I visited a builder of small CNC machining centres. He needs an AC servo spindle motor for belt-driven spindles and driven tools, about 2,000 a year. His present drives lose output when oil mist clogs their air passages, and nobody cleans them.

**Output:** 1.1 kW continuous and 3.7 kW short-time from 1,500 rpm, with a top speed of 6,000 rpm in both directions. The belt may pull 980 N across the middle of the shaft end. Bearings should last 20,000 hours.

**Mounting:** his spindle head has a 176 mm square face, a 114.3 mm centring recess 4 mm deep, and four M12 threads on a 200 mm circle. His pulley clamps on a plain 28 mm shaft, 60 mm long. The shaft end must run within 0.04 mm, and the centring diameter within 0.1 mm of the shaft.

**Room:** 320 mm behind the mounting face, inside the 176 mm square. Only at the connectors may it stand higher, up to 155 mm above the shaft axis without cable plugs. Mass is at most 28 kg, because one fitter with a small hoist changes it.

**Electrical:** his amplifier gives 200 V class three-phase, 13 A continuous and 43 A short-time. It runs induction or synchronous motors, and does the stopping. It reads 5 V incremental feedback, 1,024 lines with index, with or without commutation signals, and a temperature sensor. His cables come from above, with plugs for MIL-DTL-5015 box receptacles 22-22P (power) and 20-29P (signals).

**Surroundings:** 40 °C air, coolant splash and oil mist, with gear oil at the drive end on some machines. IP65 with the plugs on. The feedback unit must be replaceable from the rear without disturbing the drive end.

**Cost:** works cost below 700 euros.

The designer's answer:

**Seven newton metres from thirteen amperes**

At 1,500 rpm the shaft turns at 157 rad/s, so 1.1 kW is 7.0 N m and 3.7 kW is 23.6 N m. The amplifier gives 13 A and 43 A for these. That settles the rotor type.

An induction rotor is cheaper, but its magnetising current comes out of the same 13 A. If torque takes 12.5 A, only √(13² − 12.5²) = 3.6 A is left, which is thin for a machine of this size. Its rotor losses would also heat the shaft, and with it the bearings and the feedback unit. I take a magnet rotor. My estimate is 0.56 N m per ampere warm, so 7.0 N m needs about 12.5 A. With some saturation the peak needs about 43 A, which is all the amplifier has.

The second choice is cooling. A rear fan with its cowl adds about 60 mm. That would make 343 mm behind the flange where 320 is allowed, and it would bring back the clogging. So the motor is closed and loses its heat through skin and flange. I estimate the worst continuous loss at 210 W, near 5,600 rpm, and the heat path at 4.5 W/K. That gives 210 / 4.5 = 47 K, so the frame runs at 87 °C in 40 °C air.

The stator core is 166 mm outside, 88 mm in the bore and 94.5 mm long. At 7.0 N m the shear in the gap is 7.0 / (2π × 0.044² × 0.094) = 6 kPa, which is modest, and at the peak it is 21 kPa. Eight poles at 6,000 rpm mean 400 Hz, so the stator sheets are 0.35 mm M270-35A. Twelve slots carry one coil on each tooth, needle-wound in place, which keeps the ends short. Each coil has 50 turns of 1.25 mm wire. The four coils of a phase lie in parallel, so the wire carries 12.5 / 4 / 1.23 = 2.5 A/mm² continuously.

Sixteen arc magnets sit in two rows, 7.5 degrees apart. Twelve slots against eight poles cog every 15 degrees, so half of that cancels the main ripple. At 6,000 rpm the 0.62 kg of magnets pull outward with about 9.8 kN. A glass band 0.7 mm thick takes this at 9,800 / (2π × 94 × 0.7) = 24 MPa, without relying on the glue. It leaves an air gap of 0.8 mm.

At this volume I need 540,000 stator sheets and 376,000 rotor sheets a year, so both come from progressive dies.

**A steel rotor held true in aluminium**

The belt pulls 35 mm in front of the flange face. The bearing centres lie 21.5 and 213 mm behind it. The front bearing therefore carries 980 × 248 / 191.5 = 1,270 N, or about 1,300 N with its share of the rotor. A 6206, rated near 19.5 kN, would last about 9,400 hours at 6,000 rpm. A 6306, near 26.7 kN, lasts about 24,000, so I take it. The rear sees about 320 N, or the like of 470 N with its spring preload, and a 6205 near 14 kN lasts about 70,000 hours there. Plain shielded bearings also suit the cost aim better than a matched angular-contact pair.

The shaft is C45. Its highest nominal bending stress is in the relief under the front bearing's rear edge: 289 N × 184 mm = 53 N m on 29.4 mm diameter, or 21 MPa.

The front bearing fixes the rotor axially. A shoulder and a circlip hold its inner ring, and a steel retainer with three M5 screws holds the outer. The rear bearing slides, pushed by a wave spring: (3.6 − 2.5) mm × 120 N/mm = 132 N. At 87 °C an aluminium seat would outgrow a 72 mm steel ring by 72 × 11.5e-6 × 67 = 0.055 mm, and the ring would creep. Both seats are therefore steel liners cast into the brackets, each finish-bored in the chucking that turns its bracket's spigot.

For the brackets I compare billet with casting. The front one alone would start as a 5.4 kg block, and most of it would become chips. High-pressure dies cost too much for 2,000 a year. Gravity die casting in A356 takes the cast-in liners and the 18 mm flange, and asks for draft, rounded corners and 1 mm of stock on machined faces. The cost aim decides this one. The frame between the brackets has one section throughout, so it is a sawn length of 6063 extrusion.

The frame is shrunk on the core with 0.22 mm of interference. Aluminium outgrows the core by 0.0019 mm per kelvin, so the grip lasts to about 135 °C as drawn, but only to 110 °C at the loosest fit. If it lets go, two 4 mm dowels take the torque: 23.6 N m / 83 mm / 2 = 142 N each. Shrinking distorts the frame, so its end faces and registers are turned afterwards, from the core's bore.

Four M8 × 180 bolts tie the brackets together through the frame's lobes, inside the 176 mm outline. At 12 N m each gives about 7.5 kN. I stay this low because the warm aluminium adds up to 7 kN: 14,500 / 36.6 = 396 MPa, against 640 MPa for class 8.8. The channels at the front bracket's corners clear the washers of the M12 mounting screws: 100 − 86.5 = 13.5 mm against a radius of 12.

**Leads, feedback and coolant**

Copper rings 1.2 × 5 mm collect the coil ends in a moulded carrier. There are four shapes at 2,000 each, so I laser-cut and roll them rather than pay for dies. Three 6 mm² leads run from a plug on the rings, round the rear hub, and up to the power receptacle. With a 16 mm bend, the outermost turns upright about 86 mm above the axis. A receptacle seated on the body's flat would have its solder cups at 77 mm. I raise the seat on a pedestal to 111 mm, which puts them at 100.

The encoder follows the shaft to an estimated 93 °C, so an ordinary 85 °C unit is out. I build one from parts for 105 °C, with commutation tracks for the magnet rotor. It sits on the rear stub with one central screw and an index pin. A thin spring plate stops it turning, and slotted feet trim its zero by 4 degrees each way.

A 30 × 50 × 7 fluorocarbon lip seal faces the gear oil. The cover's 2 mm O-ring lies in a 1.6 mm gap, so it is squeezed by 20%, and so are the 1.5 mm receptacle gaskets on 1.2 mm spacers. Liquid sealant goes on the bracket spigots only. The joint faces stay bare, and a spring pin across each carries the earth.

For assembly, the front bearing is clamped in its open bracket and the finished rotor is drawn in. The magnets pull sideways, so a fixture holds the rotor between centres while stator and rear bracket ride over it on guide rods. The lead plugs go on while the rear bracket stands 70 mm off. Then come tie bolts, seal, encoder and cover. For service, four screws free the cover, which has pry gaps under its ears. Once its plug is off, two foot screws and the central screw release the encoder.

**Against the hand-over note**

- Power and speed: 7.0 and 23.6 N m are designed for. At 6,000 rpm the back-EMF is 0.56 × 628 / √3 = 203 V, so the amplifier must weaken the field near top speed. The buyer must confirm that his can, with a magnet rotor. Torque, heating and the short-time duration are to be tested.
- Current: 12.5 A of 13 A by estimate. The peak uses all 43 A, so there is no reserve; to be checked by field calculation before release, and to be tested.
- Belt load: met, at 21 MPa in the shaft, or 85 MPa with a notch factor of 4, against about 250 MPa for C45 in fatigue.
- Bearing life: about 24,000 hours in fatigue by calculation. Grease life at this temperature isn't shown; it must be worked out from the maker's data, and is to be tested.
- Mounting face, shaft end and receptacles: met, with a 176 mm face, 114.3 × 3 mm pilot, 13.5 mm holes on 200 mm, 28 × 60 mm shaft end, and 22-22P and 20-29P facing up.
- Runout: to be tested. The model limits sizes only; tolerances that keep to 0.04 and 0.1 mm must be set first.
- Room: met, with 283 mm behind the face, 176 mm square, and 137 mm above the axis with the shipping caps on.
- Mass: met, with about 10 kg of stator, 6 of rotor and 7 of the rest, under a declared 25 kg.
- Amplifier signals: met for feedback, with 1,024 lines and index. I don't know yet which sensor it reads, so the 50 kΩ thermistor may have to change.
- IP65, gear-oil sealing and 40 °C air: to be tested.
- Encoder exchange from the rear: met, but the zero must be trimmed again.
- Cost: not costed, so the 700 euros stay open until the parts are priced. Castings, extrusion, laser-cut rings and standard bearings serve it.

Three weak spots stay open. At the 120 °C winding trip the frame is near 108 °C by estimate, only just below the loosest grip limit, and the encoder near 117 °C, above its 105 °C. The trip must come down to about 105 °C, if his amplifier can be set so; I have to ask. The polyester slot liners are good for 130 °C, which makes that trip essential. And the registers must be turned on a wound stator, with its coil ends covered, which calls for an insulation test afterwards.

design.py (build123d, millimetres) builds the pieces and their assembly, and ends with product, the parts list, where each made piece names the folder of its shop programs. Its other words: bodies: what moves as one, the first standing still; joins: how the copies of a body hold; joints: a tree, each at 0 in the pose drawn; flexible: thin and springy; cables: drawn only; order: each copy with the way it comes from, and how far; show: about six seconds of the product at work; stands: false if it is held, hung or bolted down; mounted: what a wall, door or bench holds; part_of: the larger machine; in_place: wound, tied or threaded where it sits; yearly: how many are made in a year; spec: the ratings, loads, sizes and flows of such a product; drives: what moves each axis; tools: tool points with their payload; tolerances: datums, sizes and fits that matter, by piece. Part 1 of 3:

FILE: design.py
"""AC servo spindle motor, 176 mm flange, 1.1 to 3.7 kW, 1500 to 6000 rpm.

Round pieces are built about their own z axis, with z toward the motor's rear and y up.
A name that ends in _X is a station along the shaft, measured from the flange face.
"""

import math
from functools import cache

from build123d import *


FLANGE, FLANGE_T, FLANGE_CORNER_D, FLANGE_CORNER_R, FLANGE_EDGE_R = 176, 18, 230, 4, 2
BOLT_CIRCLE, BOLT_HOLE = 200, 13.5
PILOT_D, PILOT_BORE, PILOT_H = 114.3, 105, 3
AXIS_Z = FLANGE / 2

# Body: four flats, each with two lobes, and a channel at each corner
FLAT_W, CHANNEL_D, FRONT_CHANNEL_D, LOBE_R, CHANNEL_R = 107, 176, 173, 5, 3
PANEL_W, PANEL_DEPTH, PANEL_RAMP, BLEND_R = 72, 0.8, 3, 1.5
FRAME_X, REAR_X, COVER_X, END_X = 59, 161, 229, 283
FRAME_L, REAR_L, COVER_L = REAR_X - FRAME_X, COVER_X - REAR_X, END_X - COVER_X

# Castings, mouldings and fits
STOCK, DRAFT, CORE_DRAFT, CAST_R, MOULD_R = 1, 1, 2, 3, 0.6
LEAD_IN, SLIP, GLUE_PLAY = 0.5, 0.04, 0.03  # chamfer, and play on a diameter
RING_SHRINK, PACK_SHRINK, SEAT_FIT = 0.09, 0.03, 0.01  # interference under the brass rings, under the rotor packs, and in a bearing
CORE_SHRINK = 0.22  # H7/u6: the frame goes on at 180 C, and grips the core up to 135 C as drawn, 110 C at the loosest
# Limits of ISO 286, from the nominal size: shaft end j6, journals k5, front seat H7, sliding rear seat G6, core rim u6
END_BAND, JOURNAL_BAND, FRONT_SEAT_BAND, REAR_SEAT_BAND, CORE_BAND = (-0.004, 0.009), (0.002, 0.011), (0, 0.03), (0.01, 0.029), (0.21, 0.235)
JIG_POINT = 118
PITCH = {2.5: 0.45, 3: 0.5, 4: 0.7, 5: 0.8, 8: 1.25}
TAP_DRILL = {2.5: 2.05, 3: 2.5, 4: 3.3, 5: 4.2, 8: 6.8}
CLEAR = {2.5: 2.9, 3: 3.4, 4: 4.5, 5: 5.5, 8: 9}
WASHER = {3: (3.2, 7, 0.5), 4: (4.3, 8, 0.5), 5: (5.7, 10, 1), 8: (8.4, 16, 1.6)}  # plain, toothed, bonded seal, plain

# Tie bolts, M8, in every second lobe; their heads lie in notches of the rear bracket
TIE, TIE_L, TIE_THREAD, TIE_U, TIE_V = 8, 180, 21, -44.5, 79
TIE_SEAT_X, NOTCH_R = 220, 10.5
TIE_SPOTS = [(TIE_U, TIE_V), (-TIE_V, TIE_U), (-TIE_U, -TIE_V), (TIE_V, -TIE_U)]
# A spring pin across each joint of the frame clocks the bracket and carries the earth
BOND_PIN, BOND_SPOT, PIN_GRIP, PIN_ROOM = (4, 12), (82, -35), 0.04, 1

# Front bracket
SEAL_BORE, SEAL_D, SEAL_W, SEAL_X, SEAL_GRIP, SEAL_BOSS_D, SEAL_BOSS_H = 30, 50, 7, -1, 0.2, 60, 1.5  # DIN 3760 seal
RETAINER_SCREW, RETAINER_SCREW_L, RETAINER_CIRCLE, RETAINER_ANGLE = 5, 30, 87, 30
COUNTERBORE_D, COUNTERBORE_DEPTH = 13, 6
FRONT_ROOM_D, FRONT_WALL, FRONT_HUB_D, FRONT_BOSS_D = 156, 10, 94, 16
FRONT_BORE, CLIP_ROOM_D, CLIP_ROOM_X, FRONT_RIB_X, RIB_W = 44, 62, 9, 22, 7

# The frame grows on the core, so its registers are turned afterwards, true to the core's bore. The spigots are a transition fit, JS6/js6
FRONT_SPIGOT_D, REAR_SPIGOT_D, SPIGOT_L = 164, 167, 3

# Bearings (bore, outside, width), their cast-in steel liners, the retainer and the preload spring
FRONT_BEARING, REAR_BEARING, ENCODER_BEARING = (30, 72, 19), (25, 52, 15), (15, 24, 5)
FRONT_BEARING_X, REAR_BEARING_X, LINER_WALL = 12, 205.5, 3
RETAINER_X, RETAINER_D, RETAINER_BORE, RETAINER_T, RETAINER_NIP = FRONT_BEARING_X + FRONT_BEARING[2], 102, 62, 8, 0.2
RETAINER_PILOT, RETAINER_PLAY, RETAINER_PIN, RETAINER_PIN_IN, RETAINER_PIN_PLAY = 2.5, 0.1, (3, 8), 5, 0.2
RETAINER_PIN_SPOT = (0, RETAINER_CIRCLE / 2)
FRONT_HUB_X = RETAINER_X - RETAINER_PILOT - RETAINER_NIP
LINER_GROOVE_W, LINER_GROOVE_DEPTH, LINER_RAMP, LINER_MOUTH = 4, 0.8, 2, 0.7
SPRING_X, SPRING_D, SPRING_BORE, SPRING_T, SPRING_H, SPRING_WAVES = REAR_BEARING_X + REAR_BEARING[2], 51.5, 43.9, 0.6, 2.5, 4
FRONT_LINER_D, FRONT_LINER_L = FRONT_BEARING[1] + 2 * LINER_WALL, FRONT_HUB_X - FRONT_BEARING_X
REAR_LINER_D, REAR_LINER_L = REAR_BEARING[1] + 2 * LINER_WALL, LINER_RAMP + REAR_BEARING[2] + SPRING_H

# Rear bracket
PEDESTAL_X, PEDESTAL_W, PEDESTAL_TOP, PEDESTAL_R, PEDESTAL_DRAFT = 207, 44, 111, 3, 1.5
PEDESTAL_BORE, PEDESTAL_BORE_DRAFT = 33, 3
REAR_WALL_X, REAR_ROOM_D, REAR_HUB_D, REAR_BORE, REAR_RIB_X = SPRING_X + SPRING_H, 158, 70, 26, 212
SLEEVE_X, FUNNEL_MOUTH, FUNNEL_THROAT = 171, 60, 54  # the hub runs forward as a sleeve round the shaft
COVER_SPIGOT_D, COVER_SPIGOT_BORE, COVER_SPIGOT_L = 116, 104, 7
ORING_BORE, ORING_CORD, GROOVE_D, GROOVE_W, GROOVE_FROM = 112, 2, 112.8, 2.8, 2
EARTH_SCREW, EARTH_SPOT, EARTH_THREAD, REAR_BOSS_D, SPOT_FACE_D = 4, (0, -56), 8, 12, 16
SENSOR_ANGLE, SENSOR_R, GROMMET_HOLE = 120, 47.6, 7

# Encoder cover
COVER_D, PAD_X, PAD_W, PAD_TOP = 123, 263, 40, 68
COVER_ROOM_D, COVER_WALL, COVER_ROOM_DRAFT, PAD_BORE = 114, 5, 1.5, 30
COVER_SCREW, COVER_SCREW_L, COVER_THREAD, COVER_CIRCLE, EAR_W, EAR_T = 4, 16, 10, 138, 13, 8
PRY_D, PRY_H = 144, 1.5  # a blade goes under the tip of each ear
COVER_EDGE_R, COVER_RIB_ANGLE, COVER_RIB_CIRCLE, COVER_RIB_D, COVER_RIB_L = 3, 15, 118, 12, 50

# Box receptacles of MIL-DTL-5015, shells 22 and 20, and their caps
POWER = dict(flange=41.3, holes=31.75, plate=3, thread=34.9, length=20.5, back=31, pin=3.6, cap=17,
             pins=[(-5.5, -5.5), (-5.5, 5.5), (5.5, -5.5), (5.5, 5.5)])
SIGNAL = dict(flange=38.1, holes=29.36, plate=2.5, thread=31.75, length=19, back=27, pin=1.6, cap=17,
              pins=[(v.position.X, v.position.Y) for v in [*PolarLocations(9, 11), *PolarLocations(4.5, 6)]])
GASKET_T, RECEPTACLE_SCREW, RECEPTACLE_SCREW_L, RECEPTACLE_THREAD = 1.5, 3, 10, 8
SPACER = (3.2, 5, 1.2)  # the screws clamp through these, which leaves the gasket squeezed by 20%
BACK_L, CUP_L = 7, 5
BARREL_STEP = 1.2
CAP_WALL, CAP_LIP, CAP_BEAD = 1.2, 2.2, 0.2

# Stator: twelve slots, one coil on each tooth
CORE_D, CORE_BORE, CORE_X, SHEET_T, CORE_SHEETS = 166, 88, 62.5, 0.35, 270
CORE_L = CORE_SHEETS * SHEET_T
CORE_MID_X, CORE_END_X = CORE_X + CORE_L / 2, CORE_X + CORE_L
SLOTS, TOOTH_W, SLOT_TOP, SLOT_BOTTOM, SLOT_MOUTH, SLOT_R = 12, 17, 46.5, 72, 3.2, 0.5
SLOT_ANGLE = 360 / SLOTS
TEETH = [k * SLOT_ANGLE for k in range(SLOTS)]
WELD_GROOVES, WELD_GROOVE_D = 6, 4
# Two dowels under the rating plate run in a slot of the core, and clock it while the hot frame goes on
DOWEL_D, DOWEL_L, DOWEL_SPAN, DOWEL_FIT, DOWEL_SLOT_W, DOWEL_SLOT_DEPTH = 4, 8, 40, 0.02, 4.1, 4
FILM_T, FILM_R, FILM_OVER, WEDGE_T = 0.3, 0.6, 2.5, 1
FILM_PLAY = 0.1  # liners and wedges slide along the stacked sheets; the varnish fills this
INSULATOR_T, INSULATOR_D, INSULATOR_EDGE_R = 4, 154, 1.5
OUTER_GUARD, INNER_GUARD, GUARD_DRAFT = (146, 151, 16), (89, 93, 11), 0.75  # inside, outside, height
COIL_IN, COIL_OUT, NEEDLE_WAY, WIRE_D, TURNS = 48.5, 69, 3, 1.25, 50
# Bus rings of copper strip stand on edge in the carrier; their forks and blades rise clear of it
RING_RADII, RING_T, RING_H, RING_TAIL = {"U": 57, "Star": 61, "V": 65, "W": 73}, 1.2, 5, 2
FORK_W, FORK_H, FORK_SLOT_W, FORK_SLOT_L, FORK_ANGLE = 5, 15, 1.4, 4, 5
BLADE_W, BLADE_H, BLADE_TIP, BLADE_HOLE, BLADE_HOLE_H, BLADE_ANGLE = 9.5, 19, 1.2, 2, 13.5, 255  # IEC 61210 tab 9.5 x 1.2
CARRIER_X, CARRIER_FLOOR, CARRIER_RIB, CARRIER_RIB_H, CARRIER_SKIRT = CORE_END_X + OUTER_GUARD[2], 2.5, 2.4, 6, 3
CARRIER_BORE, RIB_PITCH, COIL_LEAD_R, COIL_LEAD_HOLE, SENSOR_HOLE, SENSOR_SOCKET_R = 73, 4, 51.5, 3, 5, 46
PEG, PEG_R, PEG_PLAY = (2, 4, 8), 69, 0.3  # keys the power plug
RING_X = CARRIER_X + CARRIER_FLOOR
POWER_PLUG, POWER_PLUG_LEAD_H = (23, 13, 22), 18
PLUG_GRIP = 0.04  # the small plugs are drawn so much wider than their sockets, for the grip of their contacts
SENSOR = (1.8, 5, 5)
SENSOR_SOCKET, SENSOR_PLUG, SENSOR_PLUG_IN, SENSOR_PITCH, SENSOR_SOCKET_SPOT = (16, 8, 6), (14, 6, 4), 6, 2.5, (-4, 40)

# Rotor: eight poles in two rows, which stand 7.5 degrees apart against cogging
POLES, SKEW, AIR_GAP, BAND_T, BAND_LAP = 8, 7.5, 0.8, 0.7, 3
MAGNET_T, MAGNET_EDGE, MAGNET_ARC, POLE_RIB_W, POLE_RIB_H = 5, 1.6, 42, 1.6, 1.2
MAGNET_D = CORE_BORE - 2 * (AIR_GAP + BAND_T)
YOKE_D = MAGNET_D - 2 * MAGNET_T
PACK_X, PACK_SHEET_T, PACK_SHEETS, MAGNET_PLAY = 63, 0.5, 94, 0.2
PACK_L = PACK_SHEETS * PACK_SHEET_T
PACK_END_X = PACK_X + 2 * PACK_L
BALANCE_T, BALANCE_HOLES, BALANCE_HOLE_D, BALANCE_CIRCLE = 6, 12, 5, 72
KEY_W, KEY_H, KEY_L, KEY_DEPTH, KEYWAY_H = 12, 8, 90, 5, 3.3  # DIN 6885 for a 40 mm shaft
KEY_X = PACK_X + PACK_L

# Shaft
SHAFT_D, SHAFT_TIP_X, SHAFT_SHOULDER_X, SHAFT_CHAMFER = 28, -65, -5, 1
SHOULDER_D, SEAL_RAMP = 29.4, 1  # a square face for the hub, then 15 degrees up to the seal track
CENTRE_TAP, CENTRE_THREAD, CENTRE_SINK = 8, 19, 9
SEAL_TRACK_D, FRONT_NECK_D, COLLAR_D, COLLAR_L, CORE_SEAT_D, REAR_NECK_D, TAIL_D = 29.95, 38, 46, 6, 40, 32, 22
FRONT_CLIP, ENCODER_CLIP, CLIP_PLAY = (28.6, 1.5, 3.5), (14.3, 1, 2.2), 0.1  # DIN 471: groove, thickness, width
RELIEF_W, RELIEF_DEPTH = 2, 0.3
STUB_X, STUB_D, STUB_L, STUB_SCREW, STUB_SCREW_L, STUB_THREAD = 232, 9, 14, 4, 12, 10
INDEX_PIN, INDEX_SPOT, INDEX_OUT, INDEX_SLOT_W, INDEX_SLOT_DEPTH = (2.5, 6), (0, 6.5), 1.8, 2.55, 2.2  # in line with the keyway

# Encoder
ENCODER_X, ENCODER_D, ENCODER_L, ENCODER_RIB_D, ENCODER_RIB_W = 236, 58, 20.5, 22, 3
ENCODER_BOSS_D, ENCODER_BOSS_H = 46, 1.5
ENCODER_BEARING_X = (ENCODER_X, ENCODER_X + ENCODER_BEARING[2] + ENCODER_RIB_W)
HUB_SHOULDER_X = ENCODER_BEARING_X[1] + ENCODER_BEARING[2]
HUB_SHOULDER_D, HUB_FLANGE_D, HUB_FLANGE_T, HUB_BORE_L, HUB_SEAT_X, HUB_POCKET_D, HUB_END_X = 17.5, 26, 2, 15, 250, 8, 254
DISC_X, DISC_D, DISC_T, DISC_ROOM_D, TRACK_R = 252.5, 44, 1, 46, 18
BOARD_X, BOARD_T, BOARD_BORE = ENCODER_X + ENCODER_L, 1.6, 9
LID_X, LID_H, LID_WALL, LID_BOSS_D, LID_NOTCH_W, LID_NOTCH_R = BOARD_X + BOARD_T, 7, 1.5, 5.6, 23, 19
LID_SCREW, LID_SCREW_L, LID_THREAD, LID_CIRCLE, LID_ANGLE = 2.5, 12, 5, 51, 30
HEADER, HEADER_R, PLUG = (20.8, 4.1, 4.3), 22.5, (18.7, 5.7, 3)
TETHER_T, TETHER_D, TETHER_BORE, TETHER_W, TETHER_R, TETHER_LEG, TETHER_SPAN = 0.3, 47, 26, 18, 1.2, 36, 96
TETHER_SCREW, TETHER_SCREW_L, TETHER_THREAD, TETHER_CIRCLE, FOOT_CIRCLE, FOOT_SLOT = 3, 6, 7, 38, 86, 6
TETHER_H = ENCODER_X - COVER_X

PLATE, PLATE_R = (60, 40, 0.5), 2  # rating plate on the far side


def tan(degrees):
    return math.tan(math.radians(degrees))


def polar(radius, degrees):
    return radius * math.cos(math.radians(degrees)), radius * math.sin(math.radians(degrees))


def level(z):
    return Plane.XY.offset(z)


def upright(height, z):
    """The plane of a receptacle's seat, so high above the axis."""
    return Plane(origin=(0, height, z), x_dir=(1, 0, 0), z_dir=(0, 1, 0))


def half_section(*points):
    """A turned outline from (diameter, z), or (diameter, z, radius) at a rounded corner."""
    with BuildSketch(Plane.XZ) as sketch:
        Polygon(*[(p[0] / 2, p[1]) for p in points], align=None)
        for d, z, radius in (p for p in points if len(p) > 2):
            fillet(sketch.vertices().sort_by_distance((d / 2, z, 0))[0], radius)
    return sketch.sketch


def bush(bore, outside, length, edge=LEAD_IN):
    """The outline of a ring with all four edges chamfered."""
    return half_section((bore + 2 * edge, 0), (outside - 2 * edge, 0), (outside, edge), (outside, length - edge),
                        (outside - 2 * edge, length), (bore + 2 * edge, length), (bore, length - edge), (bore, edge))


def drill_depth(size, thread):
    return thread + 3 * PITCH[size]


@cache
def tapped(size, thread):
    """A blind tapped hole, from z = 0 downward."""
    core, depth = TAP_DRILL[size], drill_depth(size, thread)
    with BuildPart() as hole:
        revolve(half_section((0, 0), (size, 0), (size, -thread), (core, -thread), (core, -depth),
                             (0, -depth - core / 2 / tan(70))), Axis.Z)
    return hole.part


def drilled(d, depth, point=140):
    """A blind hole with its drill's point, from z = 0 downward."""
    with BuildPart() as hole:
        revolve(half_section((0, 0), (d, 0), (d, -depth), (0, -depth - d / 2 / tan(point / 2))), Axis.Z)
    return hole.part


def lobed(channel_d):
    """The body's outline."""
    with BuildSketch() as outline:
        Circle(channel_d / 2)
        Rectangle(FLANGE - LOBE_R, FLANGE - LOBE_R, mode=Mode.INTERSECT)
        Rectangle(FLANGE, FLAT_W)
        Rectangle(FLAT_W, FLANGE)
        corners = outline.vertices().sort_by_distance((0, 0, 0))
        fillet(corners[-8:], LOBE_R)
        fillet(outline.vertices().sort_by_distance((0, 0, 0))[:8], CHANNEL_R)
    return outline.sketch


# Housing

FRONT_LINER_BORE, REAR_LINER_BORE = FRONT_BEARING[1] + SEAT_FIT, REAR_BEARING[1] + 2 * SEAT_FIT
FRONT_LINER_SEAT = [(FRONT_LINER_BORE + 2 * LEAD_IN, FRONT_LINER_L), (FRONT_LINER_BORE, FRONT_LINER_L - LEAD_IN), (FRONT_LINER_BORE, 0)]
REAR_LINER_SEAT = [(REAR_LINER_BORE + 2 * LINER_MOUTH, REAR_LINER_L), (REAR_LINER_BORE, REAR_LINER_L - LINER_RAMP), (REAR_LINER_BORE, 0)]
FRONT_ROUGH_BORE, REAR_ROUGH_BORE = FRONT_BEARING[1] - 2 * STOCK, REAR_BEARING[1] - 2 * STOCK
LINER_GROOVE = (2 * LINER_GROOVE_W, 3 * LINER_GROOVE_W)
BOND_DEPTH = BOND_PIN[1] / 2 + PIN_ROOM


def liner(outside, seat):
    """The bracket's metal runs into its groove; z = 0 is the floor of the seat"""
    root, (start, end) = outside - 2 * LINER_GROOVE_DEPTH, LINER_GROOVE
    with BuildPart() as sleeve:
        revolve(half_section(*seat, (outside, 0), (outside, start), (root, start), (root, end), (outside, end), (outside, seat[0][1])), Axis.Z)
    return sleeve.part


def make_front_liner():
    return liner(FRONT_LINER_D, FRONT_LINER_SEAT)


def make_rear_liner():
    """The outer ring slides in it as the shaft grows."""
    return liner(REAR_LINER_D, REAR_LINER_SEAT)


def rough_seat(bore, rough_bore, length):
    """A liner's bore as it stands in the die: with stock, but for a run-out at the floor."""
    return [(rough_bore, length), (rough_bore, STOCK), (bore, STOCK), (bore, 0)]


def front_insert():
    return Pos(0, 0, FRONT_BEARING_X) * liner(FRONT_LINER_D, rough_seat(FRONT_LINER_BORE, FRONT_ROUGH_BORE, FRONT_LINER_L + STOCK))


def rear_insert():
    return Location((0, 0, REAR_FLOOR), (0, 180, 0)) * liner(REAR_LINER_D, rough_seat(REAR_LINER_BORE, REAR_ROUGH_BORE, REAR_LINER_L))


@cache
def front_casting():
    """Gravity die casting round its liner, parted at the flange face."""
    top, hub, seat = FRAME_X + SPIGOT_L + STOCK, FRONT_HUB_X + STOCK, FRONT_BEARING_X + STOCK
    face, slope = -PILOT_H - STOCK, 2 * tan(CORE_DRAFT)
    with BuildPart() as casting:
        with BuildSketch(level(-STOCK)) as flange:
            Rectangle(FLANGE, FLANGE)
            Circle(FLANGE_CORNER_D / 2 + 2 * STOCK, mode=Mode.INTERSECT)
            fillet(flange.vertices(), FLANGE_CORNER_R)
        extrude(amount=FLANGE_T + STOCK, taper=DRAFT)
        fillet(casting.edges().group_by(Axis.Z)[-1], FLANGE_EDGE_R)
        extrude(level(-STOCK) * lobed(FRONT_CHANNEL_D), FRAME_X + 2 * STOCK, taper=DRAFT)
        with BuildSketch(level(FRAME_X)):
            Circle(FRONT_SPIGOT_D / 2 + STOCK)
        extrude(amount=top - FRAME_X, taper=CORE_DRAFT)
        # Pilot ring, with a recess round the seal's boss
        with BuildSketch(level(-STOCK)):
            Circle(PILOT_D / 2 + STOCK)
        extrude(amount=-PILOT_H, taper=CORE_DRAFT)
        revolve(half_section((SEAL_BOSS_D - 0.5, face), (PILOT_BORE + 0.5, face), (PILOT_BORE - 0.5, 0, 1.5),
                             (SEAL_BOSS_D + 0.5, 0, 1.5)), Axis.Z, mode=Mode.SUBTRACT)
        # Room for the coil ends, round the bearing hub
        revolve(half_section((0, top), (FRONT_ROOM_D, top), (FRONT_ROOM_D - slope * (top - FRONT_WALL), FRONT_WALL, 2 * CAST_R),
                             (FRONT_HUB_D + slope * (hub - FRONT_WALL), FRONT_WALL, CAST_R), (FRONT_HUB_D, hub),
                             (FRONT_ROUGH_BORE, hub), (FRONT_ROUGH_BORE, seat),
                             (CLIP_ROOM_D - 2 * STOCK, seat), (CLIP_ROOM_D - 3 * STOCK, CLIP_ROOM_X + STOCK, 1.5),
                             (0, CLIP_ROOM_X + STOCK)), Axis.Z, mode=Mode.SUBTRACT)
        revolve(half_section((0, face), (SEAL_D - 2 * STOCK, face), (SEAL_D - 3 * STOCK, SEAL_X + SEAL_W - STOCK, 1.5),
                             (FRONT_BORE - 2 * STOCK, SEAL_X + SEAL_W - STOCK), (FRONT_BORE - 3 * STOCK, CLIP_ROOM_X + STOCK),
                             (0, CLIP_ROOM_X + STOCK)), Axis.Z, mode=Mode.SUBTRACT)
        # Six ribs, and a boss for each retainer screw
        with BuildSketch(level(FRONT_WALL - 1)):
            with PolarLocations((FRONT_HUB_D + FRONT_ROOM_D) / 4, 6, RETAINER_ANGLE):
                Rectangle((FRONT_ROOM_D - FRONT_HUB_D) / 2 + 4, RIB_W)
        extrude(amount=FRONT_RIB_X - FRONT_WALL + 1, taper=CORE_DRAFT)
        fillet(casting.edges(Select.NEW), BLEND_R)
        with BuildSketch(level(FRONT_WALL - 1)):
            with PolarLocations(FRONT_HUB_D / 2, 3, RETAINER_ANGLE):
                Circle(FRONT_BOSS_D / 2)
        extrude(amount=hub - FRONT_WALL + 1, taper=CORE_DRAFT)
        fillet([e for e in casting.edges(Select.NEW) if e.center().Z < hub - 0.1], BLEND_R)
        add(front_insert(), mode=Mode.SUBTRACT)
    return casting.part


def spigot(d, shoulder, way):
    """A bracket's spigot as (diameter, z), from its end to its shoulder; way is +1 if it points to the rear."""
    end = shoulder + way * SPIGOT_L
    return [(d - 2 * LEAD_IN, end), (d, end - way * LEAD_IN), (d, shoulder)]


PILOT_OUTLINE = [(PILOT_D - 2 * LEAD_IN, -PILOT_H), (PILOT_D, LEAD_IN - PILOT_H), (PILOT_D, 0)]
FRONT_SPIGOT = spigot(FRONT_SPIGOT_D, FRAME_X, 1)
SEAL_SEAT = [(SEAL_D + 2 * LEAD_IN, -SEAL_BOSS_H), (SEAL_D, 1 - SEAL_BOSS_H), (SEAL_D, SEAL_X + SEAL_W),
             (FRONT_BORE, SEAL_X + SEAL_W), (FRONT_BORE, CLIP_ROOM_X)]
SEAL_BOSS_FACE_D = SEAL_BOSS_D + 2 * CAST_R
CLIP_ROOM = [(FRONT_LINER_BORE, FRONT_BEARING_X), (CLIP_ROOM_D, FRONT_BEARING_X), (CLIP_ROOM_D, CLIP_ROOM_X)]
SWING = FLANGE_CORNER_D + 6


def make_front_bracket():
    with BuildPart() as bracket:
        add(front_casting())
        # Corners, flange face, pilot, seal seat and bearing seat
        revolve(half_section((0, -2 * PILOT_H), (SWING, -2 * PILOT_H), (SWING, FLANGE_T), (FLANGE_CORNER_D, FLANGE_T), (FLANGE_CORNER_D, 0),
                             *PILOT_OUTLINE[::-1], (SEAL_BOSS_FACE_D, -PILOT_H), (SEAL_BOSS_FACE_D, -SEAL_BOSS_H), *SEAL_SEAT, *CLIP_ROOM[::-1],
                             (FRONT_LINER_BORE, FRONT_HUB_X), (FRONT_HUB_D + 2 * FRONT_BOSS_D, FRONT_HUB_X),
                             (FRONT_HUB_D + 2 * FRONT_BOSS_D, RETAINER_X + RETAINER_T), (0, RETAINER_X + RETAINER_T)), Axis.Z, mode=Mode.SUBTRACT)
        # Spigot for the frame
        revolve(half_section((0, FRAME_X + SPIGOT_L), *FRONT_SPIGOT, (SWING, FRAME_X), (SWING, FRAME_X + 2 * SPIGOT_L),
                             (0, FRAME_X + 2 * SPIGOT_L)), Axis.Z, mode=Mode.SUBTRACT)
        with PolarLocations(BOLT_CIRCLE / 2, 4, 45):
            Hole(BOLT_HOLE / 2)
        with PolarLocations(RETAINER_CIRCLE / 2, 3, RETAINER_ANGLE):
            Hole(CLEAR[RETAINER_SCREW] / 2)
            Hole(COUNTERBORE_D / 2, COUNTERBORE_DEPTH)
        with Locations(level(FRAME_X)), Locations(TIE_SPOTS):
            add(tapped(TIE, TIE_THREAD), mode=Mode.SUBTRACT)
        # Holes for the bonding pin and the retainer's pin
        with Locations((*BOND_SPOT, FRAME_X)):
            add(drilled(BOND_PIN[0], BOND_DEPTH), mode=Mode.SUBTRACT)
        with Locations((*RETAINER_PIN_SPOT, FRONT_HUB_X)):
            add(drilled(RETAINER_PIN[0], RETAINER_PIN_IN), mode=Mode.SUBTRACT)
    return bracket.part


FRAME_RAW_BORE, RUN_OUT_D = FRONT_SPIGOT_D - 1.5, FRONT_SPIGOT_D + 0.4
DOWEL_X = (CORE_MID_X - DOWEL_SPAN / 2, CORE_MID_X + DOWEL_SPAN / 2)
REAR_REGISTER = [(REAR_SPIGOT_D + 2 * LEAD_IN, FRAME_L), (REAR_SPIGOT_D, FRAME_L - LEAD_IN), (REAR_SPIGOT_D, FRAME_L - SPIGOT_L),
                 (CORE_D, FRAME_L - SPIGOT_L - LEAD_IN)]
CORE_SHOULDER = [(CORE_D, CORE_X - FRAME_X), (RUN_OUT_D, CORE_X - FRAME_X), (RUN_OUT_D, SPIGOT_L - LEAD_IN)]
FRONT_REGISTER = [(FRONT_SPIGOT_D + 2 * LEAD_IN, 0), (FRONT_SPIGOT_D, LEAD_IN), (FRONT_SPIGOT_D, SPIGOT_L - LEAD_IN)]


def frame_section():
    """The extruded section: a shallow panel in each flat, and a channel for a tie bolt in each lobe."""
    with BuildSketch() as section:
        add(lobed(CHANNEL_D))
        with PolarLocations(FLANGE / 2, 4):
            Polygon((0, PANEL_W / 2), (-PANEL_DEPTH, PANEL_W / 2 - PANEL_RAMP), (-PANEL_DEPTH, PANEL_RAMP - PANEL_W / 2),
                    (0, -PANEL_W / 2), align=None, mode=Mode.SUBTRACT)
        with Locations(*TIE_SPOTS, *[(-u, v) for u, v in TIE_SPOTS]):
            Circle(CLEAR[TIE] / 2, mode=Mode.SUBTRACT)
        Circle(FRAME_RAW_BORE / 2, mode=Mode.SUBTRACT)
    return section.sketch


def make_frame():
    with BuildPart() as frame:
        extrude(frame_section(), FRAME_L)
        # The core's seat, and at each end a register for a bracket, whose tool runs out short of the core
        revolve(half_section((0, FRAME_L), *REAR_REGISTER, *CORE_SHOULDER, *FRONT_REGISTER[::-1], (0, 0)), Axis.Z, mode=Mode.SUBTRACT)
        # Reamed holes for the dowels
        with Locations(*[Location((FLANGE / 2, 0, x - FRAME_X), (0, 90, 0)) for x in DOWEL_X]):
            Hole((DOWEL_D - DOWEL_FIT) / 2, DOWEL_L)
        # Holes for the bonding pins
        with Locations(Location((*BOND_SPOT, 0), (180, 0, 0)), Location((*BOND_SPOT, FRAME_L))):
            add(drilled(BOND_PIN[0], BOND_PIN[1] / 2, JIG_POINT), mode=Mode.SUBTRACT)
    return frame.part


REAR_FLOOR, REAR_HUB, REAR_RIB = REAR_WALL_X - REAR_X, REAR_WALL_X - REAR_LINER_L - REAR_X, REAR_RIB_X - REAR_X
PEDESTAL = upright(PEDESTAL_TOP, PEDESTAL_X - REAR_X)
REAR_SPIGOT = spigot(REAR_SPIGOT_D, 0, -1)
REAR_SEAT = [(REAR_LINER_BORE, REAR_FLOOR), (REAR_BORE, REAR_FLOOR), (REAR_BORE, REAR_L)]
COVER_SPIGOT = [(COVER_SPIGOT_D - SLIP - 2 * LEAD_IN, REAR_L + COVER_SPIGOT_L), (COVER_SPIGOT_D - SLIP, REAR_L + COVER_SPIGOT_L - LEAD_IN),
                (COVER_SPIGOT_D - SLIP, REAR_L)]


def rear_room():
    """Room for coil ends, rings and leads"""
    mouth = -SPIGOT_L - STOCK
    with BuildPart() as room:
        revolve(half_section((0, mouth), (REAR_ROOM_D, mouth), (REAR_ROOM_D - 2 * tan(DRAFT) * (REAR_FLOOR - mouth), REAR_FLOOR, 2 * CAST_R),
                             (0, REAR_FLOOR)), Axis.Z)
    return room.part


def lead_way(seat, bore, depth):
    """The cored hole under a receptacle"""
    with BuildPart() as way:
        with BuildSketch(seat.offset(STOCK)):
            Circle(bore / 2)
        extrude(amount=-depth, taper=PEDESTAL_BORE_DRAFT)
    return way.part


def pedestal(seat, width, depth):
    """The square seat of a receptacle; its rear side is faced with the piece's end."""
    foot = width + 2 * depth * tan(PEDESTAL_DRAFT)
    with BuildPart() as block:
        with BuildSketch(seat.offset(-depth)):
            with Locations((0, -STOCK / 2)):
                RectangleRounded(foot, foot + STOCK, PEDESTAL_R + depth * tan(PEDESTAL_DRAFT))
        extrude(amount=depth + STOCK, taper=PEDESTAL_DRAFT)
        split(bisect_by=level(seat.origin.Z + width / 2 + STOCK), keep=Keep.BOTTOM)
    return block.part


PEDESTAL_DEPTH, PAD_DEPTH = 28, 14
POWER_WAY_L, SIGNAL_WAY_L = 38, 18


@cache
def rear_casting():
    """Gravity die casting round its liner, parted at the joint with the frame; a slide forms the pedestal."""
    back, hub, slope = REAR_L + STOCK, SLEEVE_X - REAR_X, 2 * tan(CORE_DRAFT)
    with BuildPart() as casting:
        extrude(level(-STOCK) * lobed(CHANNEL_D), REAR_L + 2 * STOCK, taper=DRAFT)
        with BuildSketch():
            Circle(REAR_SPIGOT_D / 2 + STOCK)
        extrude(amount=-SPIGOT_L - STOCK, taper=CORE_DRAFT)
        add(pedestal(PEDESTAL, PEDESTAL_W, PEDESTAL_DEPTH))
        fillet([e for e in casting.edges(Select.NEW) if abs(e.center().Y - FLANGE / 2) < 2 and e.center().Z < back - 0.1], BLEND_R)
        add(rear_room(), mode=Mode.SUBTRACT)
        add(lead_way(PEDESTAL, PEDESTAL_BORE, POWER_WAY_L), mode=Mode.SUBTRACT)
        # Bearing hub, whose sleeve keeps the leads off the shaft, and the spigot for the cover
        revolve(half_section((0, hub), (REAR_HUB_D, hub, BLEND_R), (REAR_HUB_D + slope * (REAR_FLOOR - hub), REAR_FLOOR, CAST_R),
                             (REAR_HUB_D + 4 * CAST_R, REAR_FLOOR), (REAR_HUB_D + 4 * CAST_R, REAR_L), (0, REAR_L)), Axis.Z)
        revolve(half_section((COVER_SPIGOT_BORE - 3 * STOCK, back), (COVER_SPIGOT_D + 3 * STOCK, back),
                             (COVER_SPIGOT_D + 2 * STOCK, back + COVER_SPIGOT_L), (COVER_SPIGOT_BORE - 2 * STOCK, back + COVER_SPIGOT_L)), Axis.Z)
        # The sleeve's funnel leads the bearing into its liner
        revolve(half_section((0, hub), (FUNNEL_MOUTH, hub), (FUNNEL_THROAT, REAR_HUB), (REAR_ROUGH_BORE, REAR_HUB),
                             (REAR_ROUGH_BORE, REAR_FLOOR - STOCK), (0, REAR_FLOOR - STOCK)), Axis.Z, mode=Mode.SUBTRACT)
        # Four ribs that end in bosses for the cover screws, and the earth boss
        with BuildSketch(level(REAR_FLOOR + 1)):
            with PolarLocations((REAR_HUB_D + COVER_CIRCLE) / 4, 4, 45):
                Rectangle((COVER_CIRCLE - REAR_HUB_D) / 2 + 4, RIB_W)
            with PolarLocations(COVER_CIRCLE / 2 + REAR_BOSS_D / 4, 4, 45):
                RectangleRounded(1.5 * REAR_BOSS_D, REAR_BOSS_D + 1, CAST_R)
        extrude(amount=REAR_RIB - REAR_FLOOR - 1, taper=CORE_DRAFT)
        fillet(casting.edges(Select.NEW), BLEND_R)
        with BuildSketch(level(REAR_FLOOR + 1)):
            with Locations(EARTH_SPOT):
                Circle(REAR_BOSS_D / 2 + LEAD_IN)
        extrude(amount=REAR_RIB - STOCK - REAR_FLOOR - 1, taper=CORE_DRAFT)
        fillet(casting.edges(Select.NEW), BLEND_R)
        add(rear_insert(), mode=Mode.SUBTRACT)
    return casting.part


def make_rear_bracket():
    end, groove = REAR_L + COVER_SPIGOT_L, REAR_L + GROOVE_FROM
    with BuildPart() as bracket:
        add(rear_casting())
        # Spigot for the frame
        revolve(half_section((0, -SPIGOT_L), *REAR_SPIGOT, (SWING, 0), (SWING, -2 * SPIGOT_L), (0, -2 * SPIGOT_L)), Axis.Z, mode=Mode.SUBTRACT)
        # Bearing seat, rear face, and the cover's spigot with its O-ring groove
        revolve(half_section((0, REAR_HUB), (REAR_LINER_BORE, REAR_HUB), *REAR_SEAT,
                             (COVER_SPIGOT_BORE, REAR_L), (COVER_SPIGOT_BORE, end), *COVER_SPIGOT, (SWING, REAR_L), (SWING, end + 3),
                             (0, end + 3)), Axis.Z, mode=Mode.SUBTRACT)
        revolve(half_section((GROOVE_D, groove), (COVER_SPIGOT_D, groove), (COVER_SPIGOT_D, groove + GROOVE_W),
                             (GROOVE_D, groove + GROOVE_W)), Axis.Z, mode=Mode.SUBTRACT)
        # Notches for the heads of the tie bolts
        with BuildSketch(level(TIE_SEAT_X - REAR_X)):
            with PolarLocations(0, 4), Locations((TIE_U - NOTCH_R, TIE_V + NOTCH_R)):
                RectangleRounded(4 * NOTCH_R, 4 * NOTCH_R, NOTCH_R)
        extrude(amount=COVER_X - TIE_SEAT_X, mode=Mode.SUBTRACT)
        with Locations(TIE_SPOTS):
            Hole(CLEAR[TIE] / 2)
        # Holes for cover, encoder, grommet and bonding pin, and the bare seat of the earth lug
        with Locations(level(REAR_L)):
            with PolarLocations(COVER_CIRCLE / 2, 4, 45):
                add(tapped(COVER_SCREW, COVER_THREAD), mode=Mode.SUBTRACT)
            with PolarLocations(FOOT_CIRCLE / 2, 2):
                Hole(TETHER_SCREW / 2, COVER_SPIGOT_L)
            with Locations(polar(SENSOR_R, SENSOR_ANGLE)):
                Hole(GROMMET_HOLE / 2, COVER_SPIGOT_L)
        with Locations(Location((*EARTH_SPOT, REAR_RIB), (180, 0, 0))):
            Cylinder(SPOT_FACE_D / 2, 2 * STOCK, align=(Align.CENTER, Align.CENTER, Align.MIN), mode=Mode.SUBTRACT)
            add(tapped(EARTH_SCREW, EARTH_THREAD), mode=Mode.SUBTRACT)
        with Locations(Location((*BOND_SPOT, 0), (180, 0, 0))):
            add(drilled(BOND_PIN[0], BOND_DEPTH), mode=Mode.SUBTRACT)
        # Seat of the power receptacle
        split(bisect_by=PEDESTAL, keep=Keep.BOTTOM)
        with Locations(PEDESTAL), GridLocations(POWER["holes"], POWER["holes"], 2, 2):
            add(tapped(RECEPTACLE_SCREW, RECEPTACLE_THREAD), mode=Mode.SUBTRACT)
    return bracket.part


PAD = upright(PAD_TOP, PAD_X - COVER_X)
COVER_SEAT = [(COVER_SPIGOT_D + 2 * LEAD_IN, 0), (COVER_SPIGOT_D, 1.5), (COVER_SPIGOT_D, COVER_SPIGOT_L + 1)]


def cover_room():
    """Room for the encoder"""
    floor = COVER_L - COVER_WALL
    with BuildPart() as room:
        revolve(half_section((0, -STOCK), (COVER_ROOM_D, -STOCK), (COVER_ROOM_D - 2 * tan(COVER_ROOM_DRAFT) * floor, floor, CAST_R),
                             (0, floor)), Axis.Z)
    return room.part


@cache
def cover_casting():
    """Gravity die casting, parted at its mouth; a slide forms the pad."""
    with BuildPart() as casting:
        with BuildSketch(level(-STOCK)):
            Circle(COVER_D / 2)
        extrude(amount=COVER_L + 2 * STOCK, taper=DRAFT)
        fillet(casting.edges().sort_by(Axis.Z)[-1], COVER_EDGE_R)
        # Four ears for its screws
        with BuildSketch(level(-STOCK)):
            with PolarLocations(COVER_CIRCLE / 2 - EAR_W / 2, 4, 45):
                SlotCenterToCenter(EAR_W, EAR_W)
        extrude(amount=EAR_T + STOCK, taper=CORE_DRAFT)
        fillet(casting.edges(Select.NEW), BLEND_R)
        add(pedestal(PAD, PAD_W, PAD_DEPTH))
        fillet([e for e in casting.edges(Select.NEW) if e.center().Z < COVER_L + STOCK - 0.1], BLEND_R)
        # A rib on each side of an ear, which fades toward the rear
        for side in (-1, 1):
            with Locations(level(-STOCK)), PolarLocations(COVER_RIB_CIRCLE / 2, 4, 45 + side * COVER_RIB_ANGLE):
                Cone(COVER_RIB_D / 2, BLEND_R, COVER_RIB_L, align=(Align.CENTER, Align.CENTER, Align.MIN))
        add(cover_room(), mode=Mode.SUBTRACT)
        add(lead_way(PAD, PAD_BORE, SIGNAL_WAY_L), mode=Mode.SUBTRACT)
    return casting.part


def make_encoder_cover():
    with BuildPart() as cover:
        add(cover_casting())
        split(bisect_by=level(COVER_L), keep=Keep.BOTTOM)
        # Pry gaps under the ears, mouth, and the bore for the O-ring
        revolve(half_section((0, -3), (SWING, -3), (SWING, PRY_H), (PRY_D, PRY_H), (PRY_D, 0), *COVER_SEAT, (0, COVER_SEAT[-1][1])),
                Axis.Z, mode=Mode.SUBTRACT)
        with PolarLocations(COVER_CIRCLE / 2, 4, 45):
            Hole(CLEAR[COVER_SCREW] / 2)
        # Seat of the signal receptacle
        split(bisect_by=PAD, keep=Keep.BOTTOM)
        with Locations(PAD), GridLocations(SIGNAL["holes"], SIGNAL["holes"], 2, 2):
            add(tapped(RECEPTACLE_SCREW, RECEPTACLE_THREAD), mode=Mode.SUBTRACT)
    return cover.part


RETAINER_RECESS_D = FRONT_BEARING[1] + RETAINER_PLAY
RETAINER_RECESS = [(RETAINER_RECESS_D + 2 * LEAD_IN, 0), (RETAINER_RECESS_D, LEAD_IN), (RETAINER_RECESS_D, RETAINER_PILOT)]


def make_bearing_retainer():
    """Its recess centres it on the bearing's outer ring, and a pin in the hub clocks it."""
    with BuildPart() as retainer:
        revolve(half_section(*RETAINER_RECESS, (RETAINER_BORE, RETAINER_PILOT), (RETAINER_BORE, RETAINER_T), (RETAINER_D, RETAINER_T),
                             (RETAINER_D, 0)), Axis.Z)
        with PolarLocations(RETAINER_CIRCLE / 2, 3, RETAINER_ANGLE):
            Hole(RETAINER_SCREW / 2)
        with Locations(RETAINER_PIN_SPOT):
            Hole((RETAINER_PIN[0] + RETAINER_PIN_PLAY) / 2)
    return retainer.part


def gasket(receptacle):
    with BuildPart() as sheet:
        with BuildSketch():
            RectangleRounded(receptacle["flange"], receptacle["flange"], PEDESTAL_R)
            Circle(receptacle["back"] / 2 + LEAD_IN, mode=Mode.SUBTRACT)
            with GridLocations(receptacle["holes"], receptacle["holes"], 2, 2):
                Circle(SPACER[1] / 2 + 0.1, mode=Mode.SUBTRACT)
        extrude(amount=GASKET_T)
    return sheet.part


def make_power_gasket():
    return gasket(POWER)


def make_signal_gasket():
    return gasket(SIGNAL)


def make_rating_plate():
    with BuildPart() as plate:
        with BuildSketch():
            RectangleRounded(PLATE[0], PLATE[1], PLATE_R)
        extrude(amount=PLATE[2])
    return plate.part


# Stator

def slot_half_width(radius, inset=0):
    """Half a slot's width between parallel teeth, so far out along its middle line."""
    return radius * tan(SLOT_ANGLE / 2) - (TOOTH_W / 2 + inset) / math.cos(math.radians(SLOT_ANGLE / 2))


def slot_outline():
    """One slot along +x, as (x, y, corner radius)."""
    side = [(CORE_BORE / 2 - 2, SLOT_MOUTH / 2, SLOT_R), (SLOT_TOP, SLOT_MOUTH / 2, SLOT_R),
            (SLOT_TOP, slot_half_width(SLOT_TOP), SLOT_R / 2), (SLOT_BOTTOM, slot_half_width(SLOT_BOTTOM), SLOT_R)]
    return [(x, -y, r) for x, y, r in side] + side[::-1]


def make_stator_lamination():
    with BuildSketch() as slot:
        Polygon(*[(x, y) for x, y, _ in slot_outline()], align=None)
        for x, y, radius in slot_outline():
            fillet(slot.vertices().sort_by_distance((x, y, 0))[0], radius)
    with BuildPart() as sheet:
        with BuildSketch():
            Circle((CORE_D + CORE_SHRINK) / 2)
            Circle(CORE_BORE / 2, mode=Mode.SUBTRACT)
            with PolarLocations(0, SLOTS, SLOT_ANGLE / 2):
                add(slot.sketch, mode=Mode.SUBTRACT)
            with PolarLocations(CORE_D / 2, WELD_GROOVES, SLOT_ANGLE):
                Circle(WELD_GROOVE_D / 2, mode=Mode.SUBTRACT)
            with Locations((CORE_D / 2, 0)):
                RectangleRounded(2 * DOWEL_SLOT_DEPTH, DOWEL_SLOT_W, SLOT_R / 2, mode=Mode.SUBTRACT)
        extrude(amount=SHEET_T)
    return sheet.part


FILM_L, FILM_TOP = CORE_L + 2 * FILM_OVER, SLOT_TOP + FILM_T


def make_slot_liner():
    """A U of polyester film; it lies along +x as in its slot."""
    with BuildPart() as film:
        for inset, radius, past, mode in ((FILM_PLAY, FILM_R + FILM_T, 0, Mode.ADD), (FILM_PLAY + FILM_T, FILM_R, 1, Mode.SUBTRACT)):
            top, bottom = FILM_TOP - past, SLOT_BOTTOM - inset
            with BuildSketch() as outline:
                Polygon((top, -slot_half_width(top, inset)), (bottom, -slot_half_width(bottom, inset)),
                        (bottom, slot_half_width(bottom, inset)), (top, slot_half_width(top, inset)), align=None)
                fillet(outline.vertices().group_by(Axis.X)[-1], radius)
            extrude(amount=FILM_L, mode=mode)
    return film.part


WEDGE_W, WEDGE_R = 6.6, 1


def make_slot_wedge():
    with BuildPart() as wedge:
        with BuildSketch():
            RectangleRounded(FILM_L, WEDGE_W, WEDGE_R)
        extrude(amount=WEDGE_T)
    return wedge.part


def guard(inside, outside, height):
    lean = 2 * height * tan(GUARD_DRAFT)
    return half_section((inside, 0), (outside, 0), (outside - lean, height), (inside + lean, height))


def make_end_insulator():
    """Covers one end of the core; the wire runs over its rounded spokes, between two guard walls."""
    with BuildPart() as insulator:
        revolve(guard(*INNER_GUARD), Axis.Z)
        with BuildSketch():
            with PolarLocations(INNER_GUARD[1] / 2, SLOTS, SLOT_ANGLE / 2):
                Rectangle(2 * SLOT_MOUTH, SLOT_MOUTH)
        extrude(amount=INNER_GUARD[2], taper=-GUARD_DRAFT, mode=Mode.SUBTRACT)
        revolve(guard(*OUTER_GUARD), Axis.Z)
        with BuildSketch():
            Circle(INSULATOR_D / 2)
            Circle(OUTER_GUARD[0] / 2 + 1, mode=Mode.SUBTRACT)
        extrude(amount=INSULATOR_T / 2)
        fillet([e for e in insulator.edges(Select.NEW) if e.center().Z > 0.1], MOULD_R)
        with BuildSketch(*[Plane.YZ.rotated((0, 0, k * SLOT_ANGLE)).offset(INNER_GUARD[0] / 2 + LEAD_IN) for k in range(SLOTS)]) as spoke:
            Rectangle(TOOTH_W, INSULATOR_T, align=(Align.CENTER, Align.MIN))
            fillet(spoke.vertices().group_by(Axis.Y)[-1], INSULATOR_EDGE_R)
        extrude(amount=(OUTER_GUARD[0] - INNER_GUARD[0]) / 2)
        fillet([e for e in insulator.edges(Select.NEW) if e.center().Z > 0.1], MOULD_R)
    return insulator.part


def coil_build(radius):
    """How thick the wire lies on a tooth; the winding needle passes between two coils."""
    return radius * tan(SLOT_ANGLE / 2) - NEEDLE_WAY / 2 - TOOTH_W / 2 - FILM_PLAY - FILM_T


def make_coil():
    """The turns on the tooth that lies along +x, drawn as one bundle"""
    width, length, corner = TOOTH_W + 2 * (FILM_PLAY + FILM_T), CORE_L + 2 * INSULATOR_T, INSULATOR_EDGE_R
    with BuildPart() as coil:
        for radius in (COIL_IN, COIL_OUT):
            build = coil_build(radius)
            with BuildSketch(Plane.YZ.offset(radius)):
                RectangleRounded(width + 2 * build, length + 2 * build, corner + build)
        loft()
        with BuildSketch(Plane.YZ):
            RectangleRounded(width, length, corner)
        extrude(amount=SLOT_BOTTOM, mode=Mode.SUBTRACT)
    return coil.part


def make_ring_carrier():
    """Keeps the four rings apart, and its floor shuts the leads off from the rotor; its skirt centres it on the rear insulator."""
    ribs = range(2 * RING_RADII["U"] - RIB_PITCH, 2 * (RING_RADII["W"] + RIB_PITCH), 2 * RIB_PITCH)
    top, lean = CARRIER_FLOOR + CARRIER_RIB_H, 2 * CARRIER_RIB_H * tan(DRAFT)
    skirt = OUTER_GUARD[1] - 2 * (OUTER_GUARD[2] - CARRIER_SKIRT) * tan(GUARD_DRAFT) + 0.1
    with BuildPart() as carrier:
        revolve(half_section((CARRIER_BORE, 0), (skirt, 0), (skirt, -CARRIER_SKIRT), (INSULATOR_D, -CARRIER_SKIRT),
                             (INSULATOR_D, CARRIER_FLOOR - 1), (ribs[-1] + CARRIER_RIB, CARRIER_FLOOR),
                             (CARRIER_BORE + 2 * LEAD_IN, CARRIER_FLOOR)), Axis.Z)
        for d in ribs:
            revolve(half_section((d - CARRIER_RIB, CARRIER_FLOOR), (d + CARRIER_RIB, CARRIER_FLOOR),
                                 (d + CARRIER_RIB - lean, top), (d - CARRIER_RIB + lean, top)), Axis.Z)
        roots = carrier.edges().filter_by_position(Axis.Z, CARRIER_FLOOR - 0.1, CARRIER_FLOOR + 0.1).sort_by(SortBy.LENGTH)
        fillet(roots[1], MOULD_R)
        with BuildSketch(level(CARRIER_FLOOR)):
            with PolarLocations(PEG_R, 1, BLADE_ANGLE):
                Rectangle(*PEG[:2])
        extrude(amount=CARRIER_RIB_H + PEG[2], taper=DRAFT / 2)
        # The coil ends and the thermistor's leads come up through the floor
        with BuildSketch():
            for side in (-1, 1):
                with PolarLocations(COIL_LEAD_R, SLOTS, side * FORK_ANGLE):
                    Circle(COIL_LEAD_HOLE / 2)
            with Locations(polar(SENSOR_SOCKET_R, SENSOR_ANGLE)):
                Circle(SENSOR_HOLE / 2)
        extrude(amount=CARRIER_FLOOR, mode=Mode.SUBTRACT)
    return carrier.part


def symmetric(*half):
    return [*[(-u, z) for u, z in half], *half[::-1]]

# Outlines as (along the strip, height): a fork takes one coil end, a blade takes the power plug
FORK = symmetric((FORK_W / 2, RING_H), (FORK_W / 2, FORK_H - LEAD_IN), (FORK_W / 2 - LEAD_IN, FORK_H), (FORK_SLOT_W / 2 + LEAD_IN, FORK_H),
                 (FORK_SLOT_W / 2, FORK_H - 2 * LEAD_IN), (FORK_SLOT_W / 2, FORK_H - FORK_SLOT_L))
BLADE = symmetric((BLADE_W / 2, RING_H), (BLADE_W / 2, BLADE_H - BLADE_TIP), (BLADE_W / 2 - BLADE_TIP, BLADE_H))
PHASES = "UVW"


def fork_angles(name):
    if name == "Star":
        return [tooth - FORK_ANGLE for tooth in TEETH]
    return [tooth + FORK_ANGLE for tooth in TEETH[PHASES.index(name)::len(PHASES)]]


def ring_layout(name):
    """The angle at which a ring starts, its arc, and its tabs as (angle from the start, outline)."""
    tabs = [(0, BLADE)] * (name in PHASES) + sorted(((angle - BLADE_ANGLE) % 360, FORK) for angle in fork_angles(name))
    before, after = (math.degrees((outline[-1][0] + RING_TAIL) / RING_RADII[name]) for _, outline in (tabs[0], tabs[-1]))
    start = tabs[0][0] - before
    return BLADE_ANGLE + start, tabs[-1][0] + after - start, [(angle - start, outline) for angle, outline in tabs]


def ring(name):
    """A hoop of copper strip, from +x round."""
    radius, (_, arc, tabs) = RING_RADII[name], ring_layout(name)
    with BuildPart() as hoop:
        for angle, outline in tabs:
            with BuildSketch(Plane.YZ.rotated((0, 0, angle)).offset(radius)):
                Polygon(*outline[::-1], align=None)
                if outline is BLADE:
                    with Locations((0, BLADE_HOLE_H)):
                        Circle(BLADE_HOLE / 2, mode=Mode.SUBTRACT)
            extrude(amount=RING_T, both=True)
        add(flat_ring(2 * radius - RING_T, 2 * radius + RING_T, BLADE_H), mode=Mode.INTERSECT)
        with BuildSketch(Plane.XZ):
            with Locations((radius, RING_H / 2)):
                Rectangle(RING_T, RING_H)
        revolve(axis=Axis.Z, revolution_arc=arc)
    return hoop.part


def make_star_ring():
    return ring("Star")


def make_u_ring():
    return ring("U")


def make_v_ring():
    return ring("V")


def make_w_ring():
    return ring("W")


# Rotor

COLLAR_X, COLLAR_END_X = PACK_X - BALANCE_T - COLLAR_L, PACK_X - BALANCE_T
CLIP_X = FRONT_BEARING_X - FRONT_CLIP[1] - CLIP_PLAY
# Diameter, from and to of each length, from the output end
SHAFT_STEPS = [(SHAFT_D, SHAFT_TIP_X, SHAFT_SHOULDER_X),
               (SEAL_TRACK_D, SHAFT_SHOULDER_X, CLIP_X),
               (FRONT_BEARING[0] + SEAT_FIT, FRONT_BEARING_X, RETAINER_X),
               (FRONT_NECK_D, RETAINER_X, COLLAR_X),
               (COLLAR_D, COLLAR_X, COLLAR_END_X),
               (CORE_SEAT_D + PACK_SHRINK, COLLAR_END_X, PACK_END_X + BALANCE_T + 1),
               (REAR_NECK_D, PACK_END_X + BALANCE_T + 1, REAR_BEARING_X),
               (REAR_BEARING[0] + SEAT_FIT, REAR_BEARING_X, SPRING_X),
               (TAIL_D, SPRING_X, STUB_X),
               (STUB_D - 2 * SEAT_FIT, STUB_X, STUB_X + STUB_L)]
# Floor diameter, from and to: a relief at each ground shoulder, and the circlip's groove
SHAFT_GROOVES = [(SHAFT_D - 2 * RELIEF_DEPTH, SHAFT_SHOULDER_X - RELIEF_W, SHAFT_SHOULDER_X),
                 (FRONT_CLIP[0], CLIP_X, FRONT_BEARING_X),
                 (FRONT_BEARING[0] - 2 * RELIEF_DEPTH, RETAINER_X - RELIEF_W, RETAINER_X),
                 (CORE_SEAT_D - 2 * RELIEF_DEPTH, COLLAR_END_X, COLLAR_END_X + RELIEF_W),
                 (REAR_BEARING[0] - 2 * RELIEF_DEPTH, REAR_BEARING_X, REAR_BEARING_X + RELIEF_W),
                 (STUB_D - 2 * RELIEF_DEPTH, STUB_X, STUB_X + RELIEF_W)]
STUB_SINK = 5


def shaft_outline():
    """(diameter, x) from the output end; each step that rises toward the collar has a lead-in."""
    points = []
    for k, (d, start, end) in enumerate(SHAFT_STEPS):
        edge = SHAFT_CHAMFER if k == 0 else LEAD_IN
        if d == SEAL_TRACK_D:
            points += [(SHOULDER_D, start), (d, start + SEAL_RAMP)]
        else:
            points += [(d - 2 * edge, start), (d, start + edge)] if start <= COLLAR_X and start != FRONT_BEARING_X else [(d, start)]
        points += [(d, end - edge), (d - 2 * edge, end)] if end >= COLLAR_END_X else [(d, end)]
    return points


def centre_hole(size, thread, sink):
    """A tapped centre hole with its 60 degree cone, from z = 0 downward."""
    with BuildPart() as hole:
        add(tapped(size, thread))
        revolve(half_section((0, 0), (sink, 0), (0, -sink / 2 / tan(30))), Axis.Z)
    return hole.part


def make_shaft():
    with BuildPart() as shaft:
        revolve(half_section((0, SHAFT_TIP_X), *shaft_outline(), (0, STUB_X + STUB_L)), Axis.Z)
        for d, start, end in SHAFT_GROOVES:
            revolve(half_section((d, start), (COLLAR_D, start), (COLLAR_D, end), (d, end)), Axis.Z, mode=Mode.SUBTRACT)
        with BuildSketch(upright(CORE_SEAT_D / 2 - KEY_DEPTH, KEY_X)):
            SlotOverall(KEY_L, KEY_W, rotation=90)
        extrude(amount=KEY_H, mode=Mode.SUBTRACT)
        with Locations(Location((0, 0, SHAFT_TIP_X), (180, 0, 0))):
            add(centre_hole(CENTRE_TAP, CENTRE_THREAD, CENTRE_SINK), mode=Mode.SUBTRACT)
        with Locations(level(STUB_X + STUB_L)):
            add(centre_hole(STUB_SCREW, STUB_THREAD, STUB_SINK), mode=Mode.SUBTRACT)
        with Locations((*INDEX_SPOT, STUB_X)):
            add(drilled(INDEX_PIN[0] - DOWEL_FIT, INDEX_PIN[1], JIG_POINT), mode=Mode.SUBTRACT)
    return shaft.part


POLE_ANGLE = 360 / POLES
KEYWAY_W = KEY_W + SLIP


def make_rotor_lamination():
    """Its poles stand half the skew off the keyway, so the second pack is the first turned over."""
    with BuildPart() as sheet:
        with BuildSketch():
            Circle(YOKE_D / 2)
            with PolarLocations(YOKE_D / 2, POLES, (POLE_ANGLE + SKEW) / 2):
                RectangleRounded(2 * POLE_RIB_H, POLE_RIB_W, SLOT_R / 2)
            Circle(CORE_SEAT_D / 2, mode=Mode.SUBTRACT)
            RectangleRounded(KEYWAY_W, CORE_SEAT_D / 2 + KEYWAY_H, SLOT_R / 2, align=(Align.CENTER, Align.MIN), mode=Mode.SUBTRACT)
        extrude(amount=PACK_SHEET_T)
    return sheet.part


def make_magnet():
    """An arc that is thick in the middle and thin at its edges; it lies along +x as on the rotor."""
    r, half = YOKE_D / 2, MAGNET_ARC / 2
    with BuildPart() as magnet:
        with BuildSketch():
            with BuildLine():
                inside = ThreePointArc(polar(r, -half), (r, 0), polar(r, half))
                outside = ThreePointArc(polar(r + MAGNET_EDGE, -half), (r + MAGNET_T, 0), polar(r + MAGNET_EDGE, half))
                Line(inside @ 0, outside @ 0)
                Line(inside @ 1, outside @ 1)
            make_face()
        extrude(amount=PACK_L - MAGNET_PLAY)
    return magnet.part


def make_band():
    with BuildPart() as band:
        with BuildSketch():
            Circle(MAGNET_D / 2 + BAND_T)
            Circle(MAGNET_D / 2, mode=Mode.SUBTRACT)
        extrude(amount=2 * (PACK_L + BAND_LAP))
    return band.part


BALANCE_BORE = CORE_SEAT_D + PACK_SHRINK - RING_SHRINK


def make_balance_ring():
    """Its holes take the balance weights."""
    with BuildPart() as disc:
        revolve(bush(BALANCE_BORE, MAGNET_D, BALANCE_T), Axis.Z)
        with PolarLocations(BALANCE_CIRCLE / 2, BALANCE_HOLES):
            Hole(BALANCE_HOLE_D / 2)
    return disc.part


# Encoder

BODY_SEAT_D, BODY_EDGE = ENCODER_BEARING[1] + GLUE_PLAY, 0.3
BODY_FRONT_BORE = [(BODY_SEAT_D + 2 * BODY_EDGE, 0), (BODY_SEAT_D, BODY_EDGE), (BODY_SEAT_D, ENCODER_BEARING[2]), (ENCODER_RIB_D, ENCODER_BEARING[2])]
BODY_BOSS = [(ENCODER_BOSS_D, 0), (ENCODER_BOSS_D, ENCODER_BOSS_H), (ENCODER_D - 2 * BODY_EDGE, ENCODER_BOSS_H), (ENCODER_D, ENCODER_BOSS_H + BODY_EDGE)]
BODY_FLOOR = HUB_SHOULDER_X - ENCODER_X
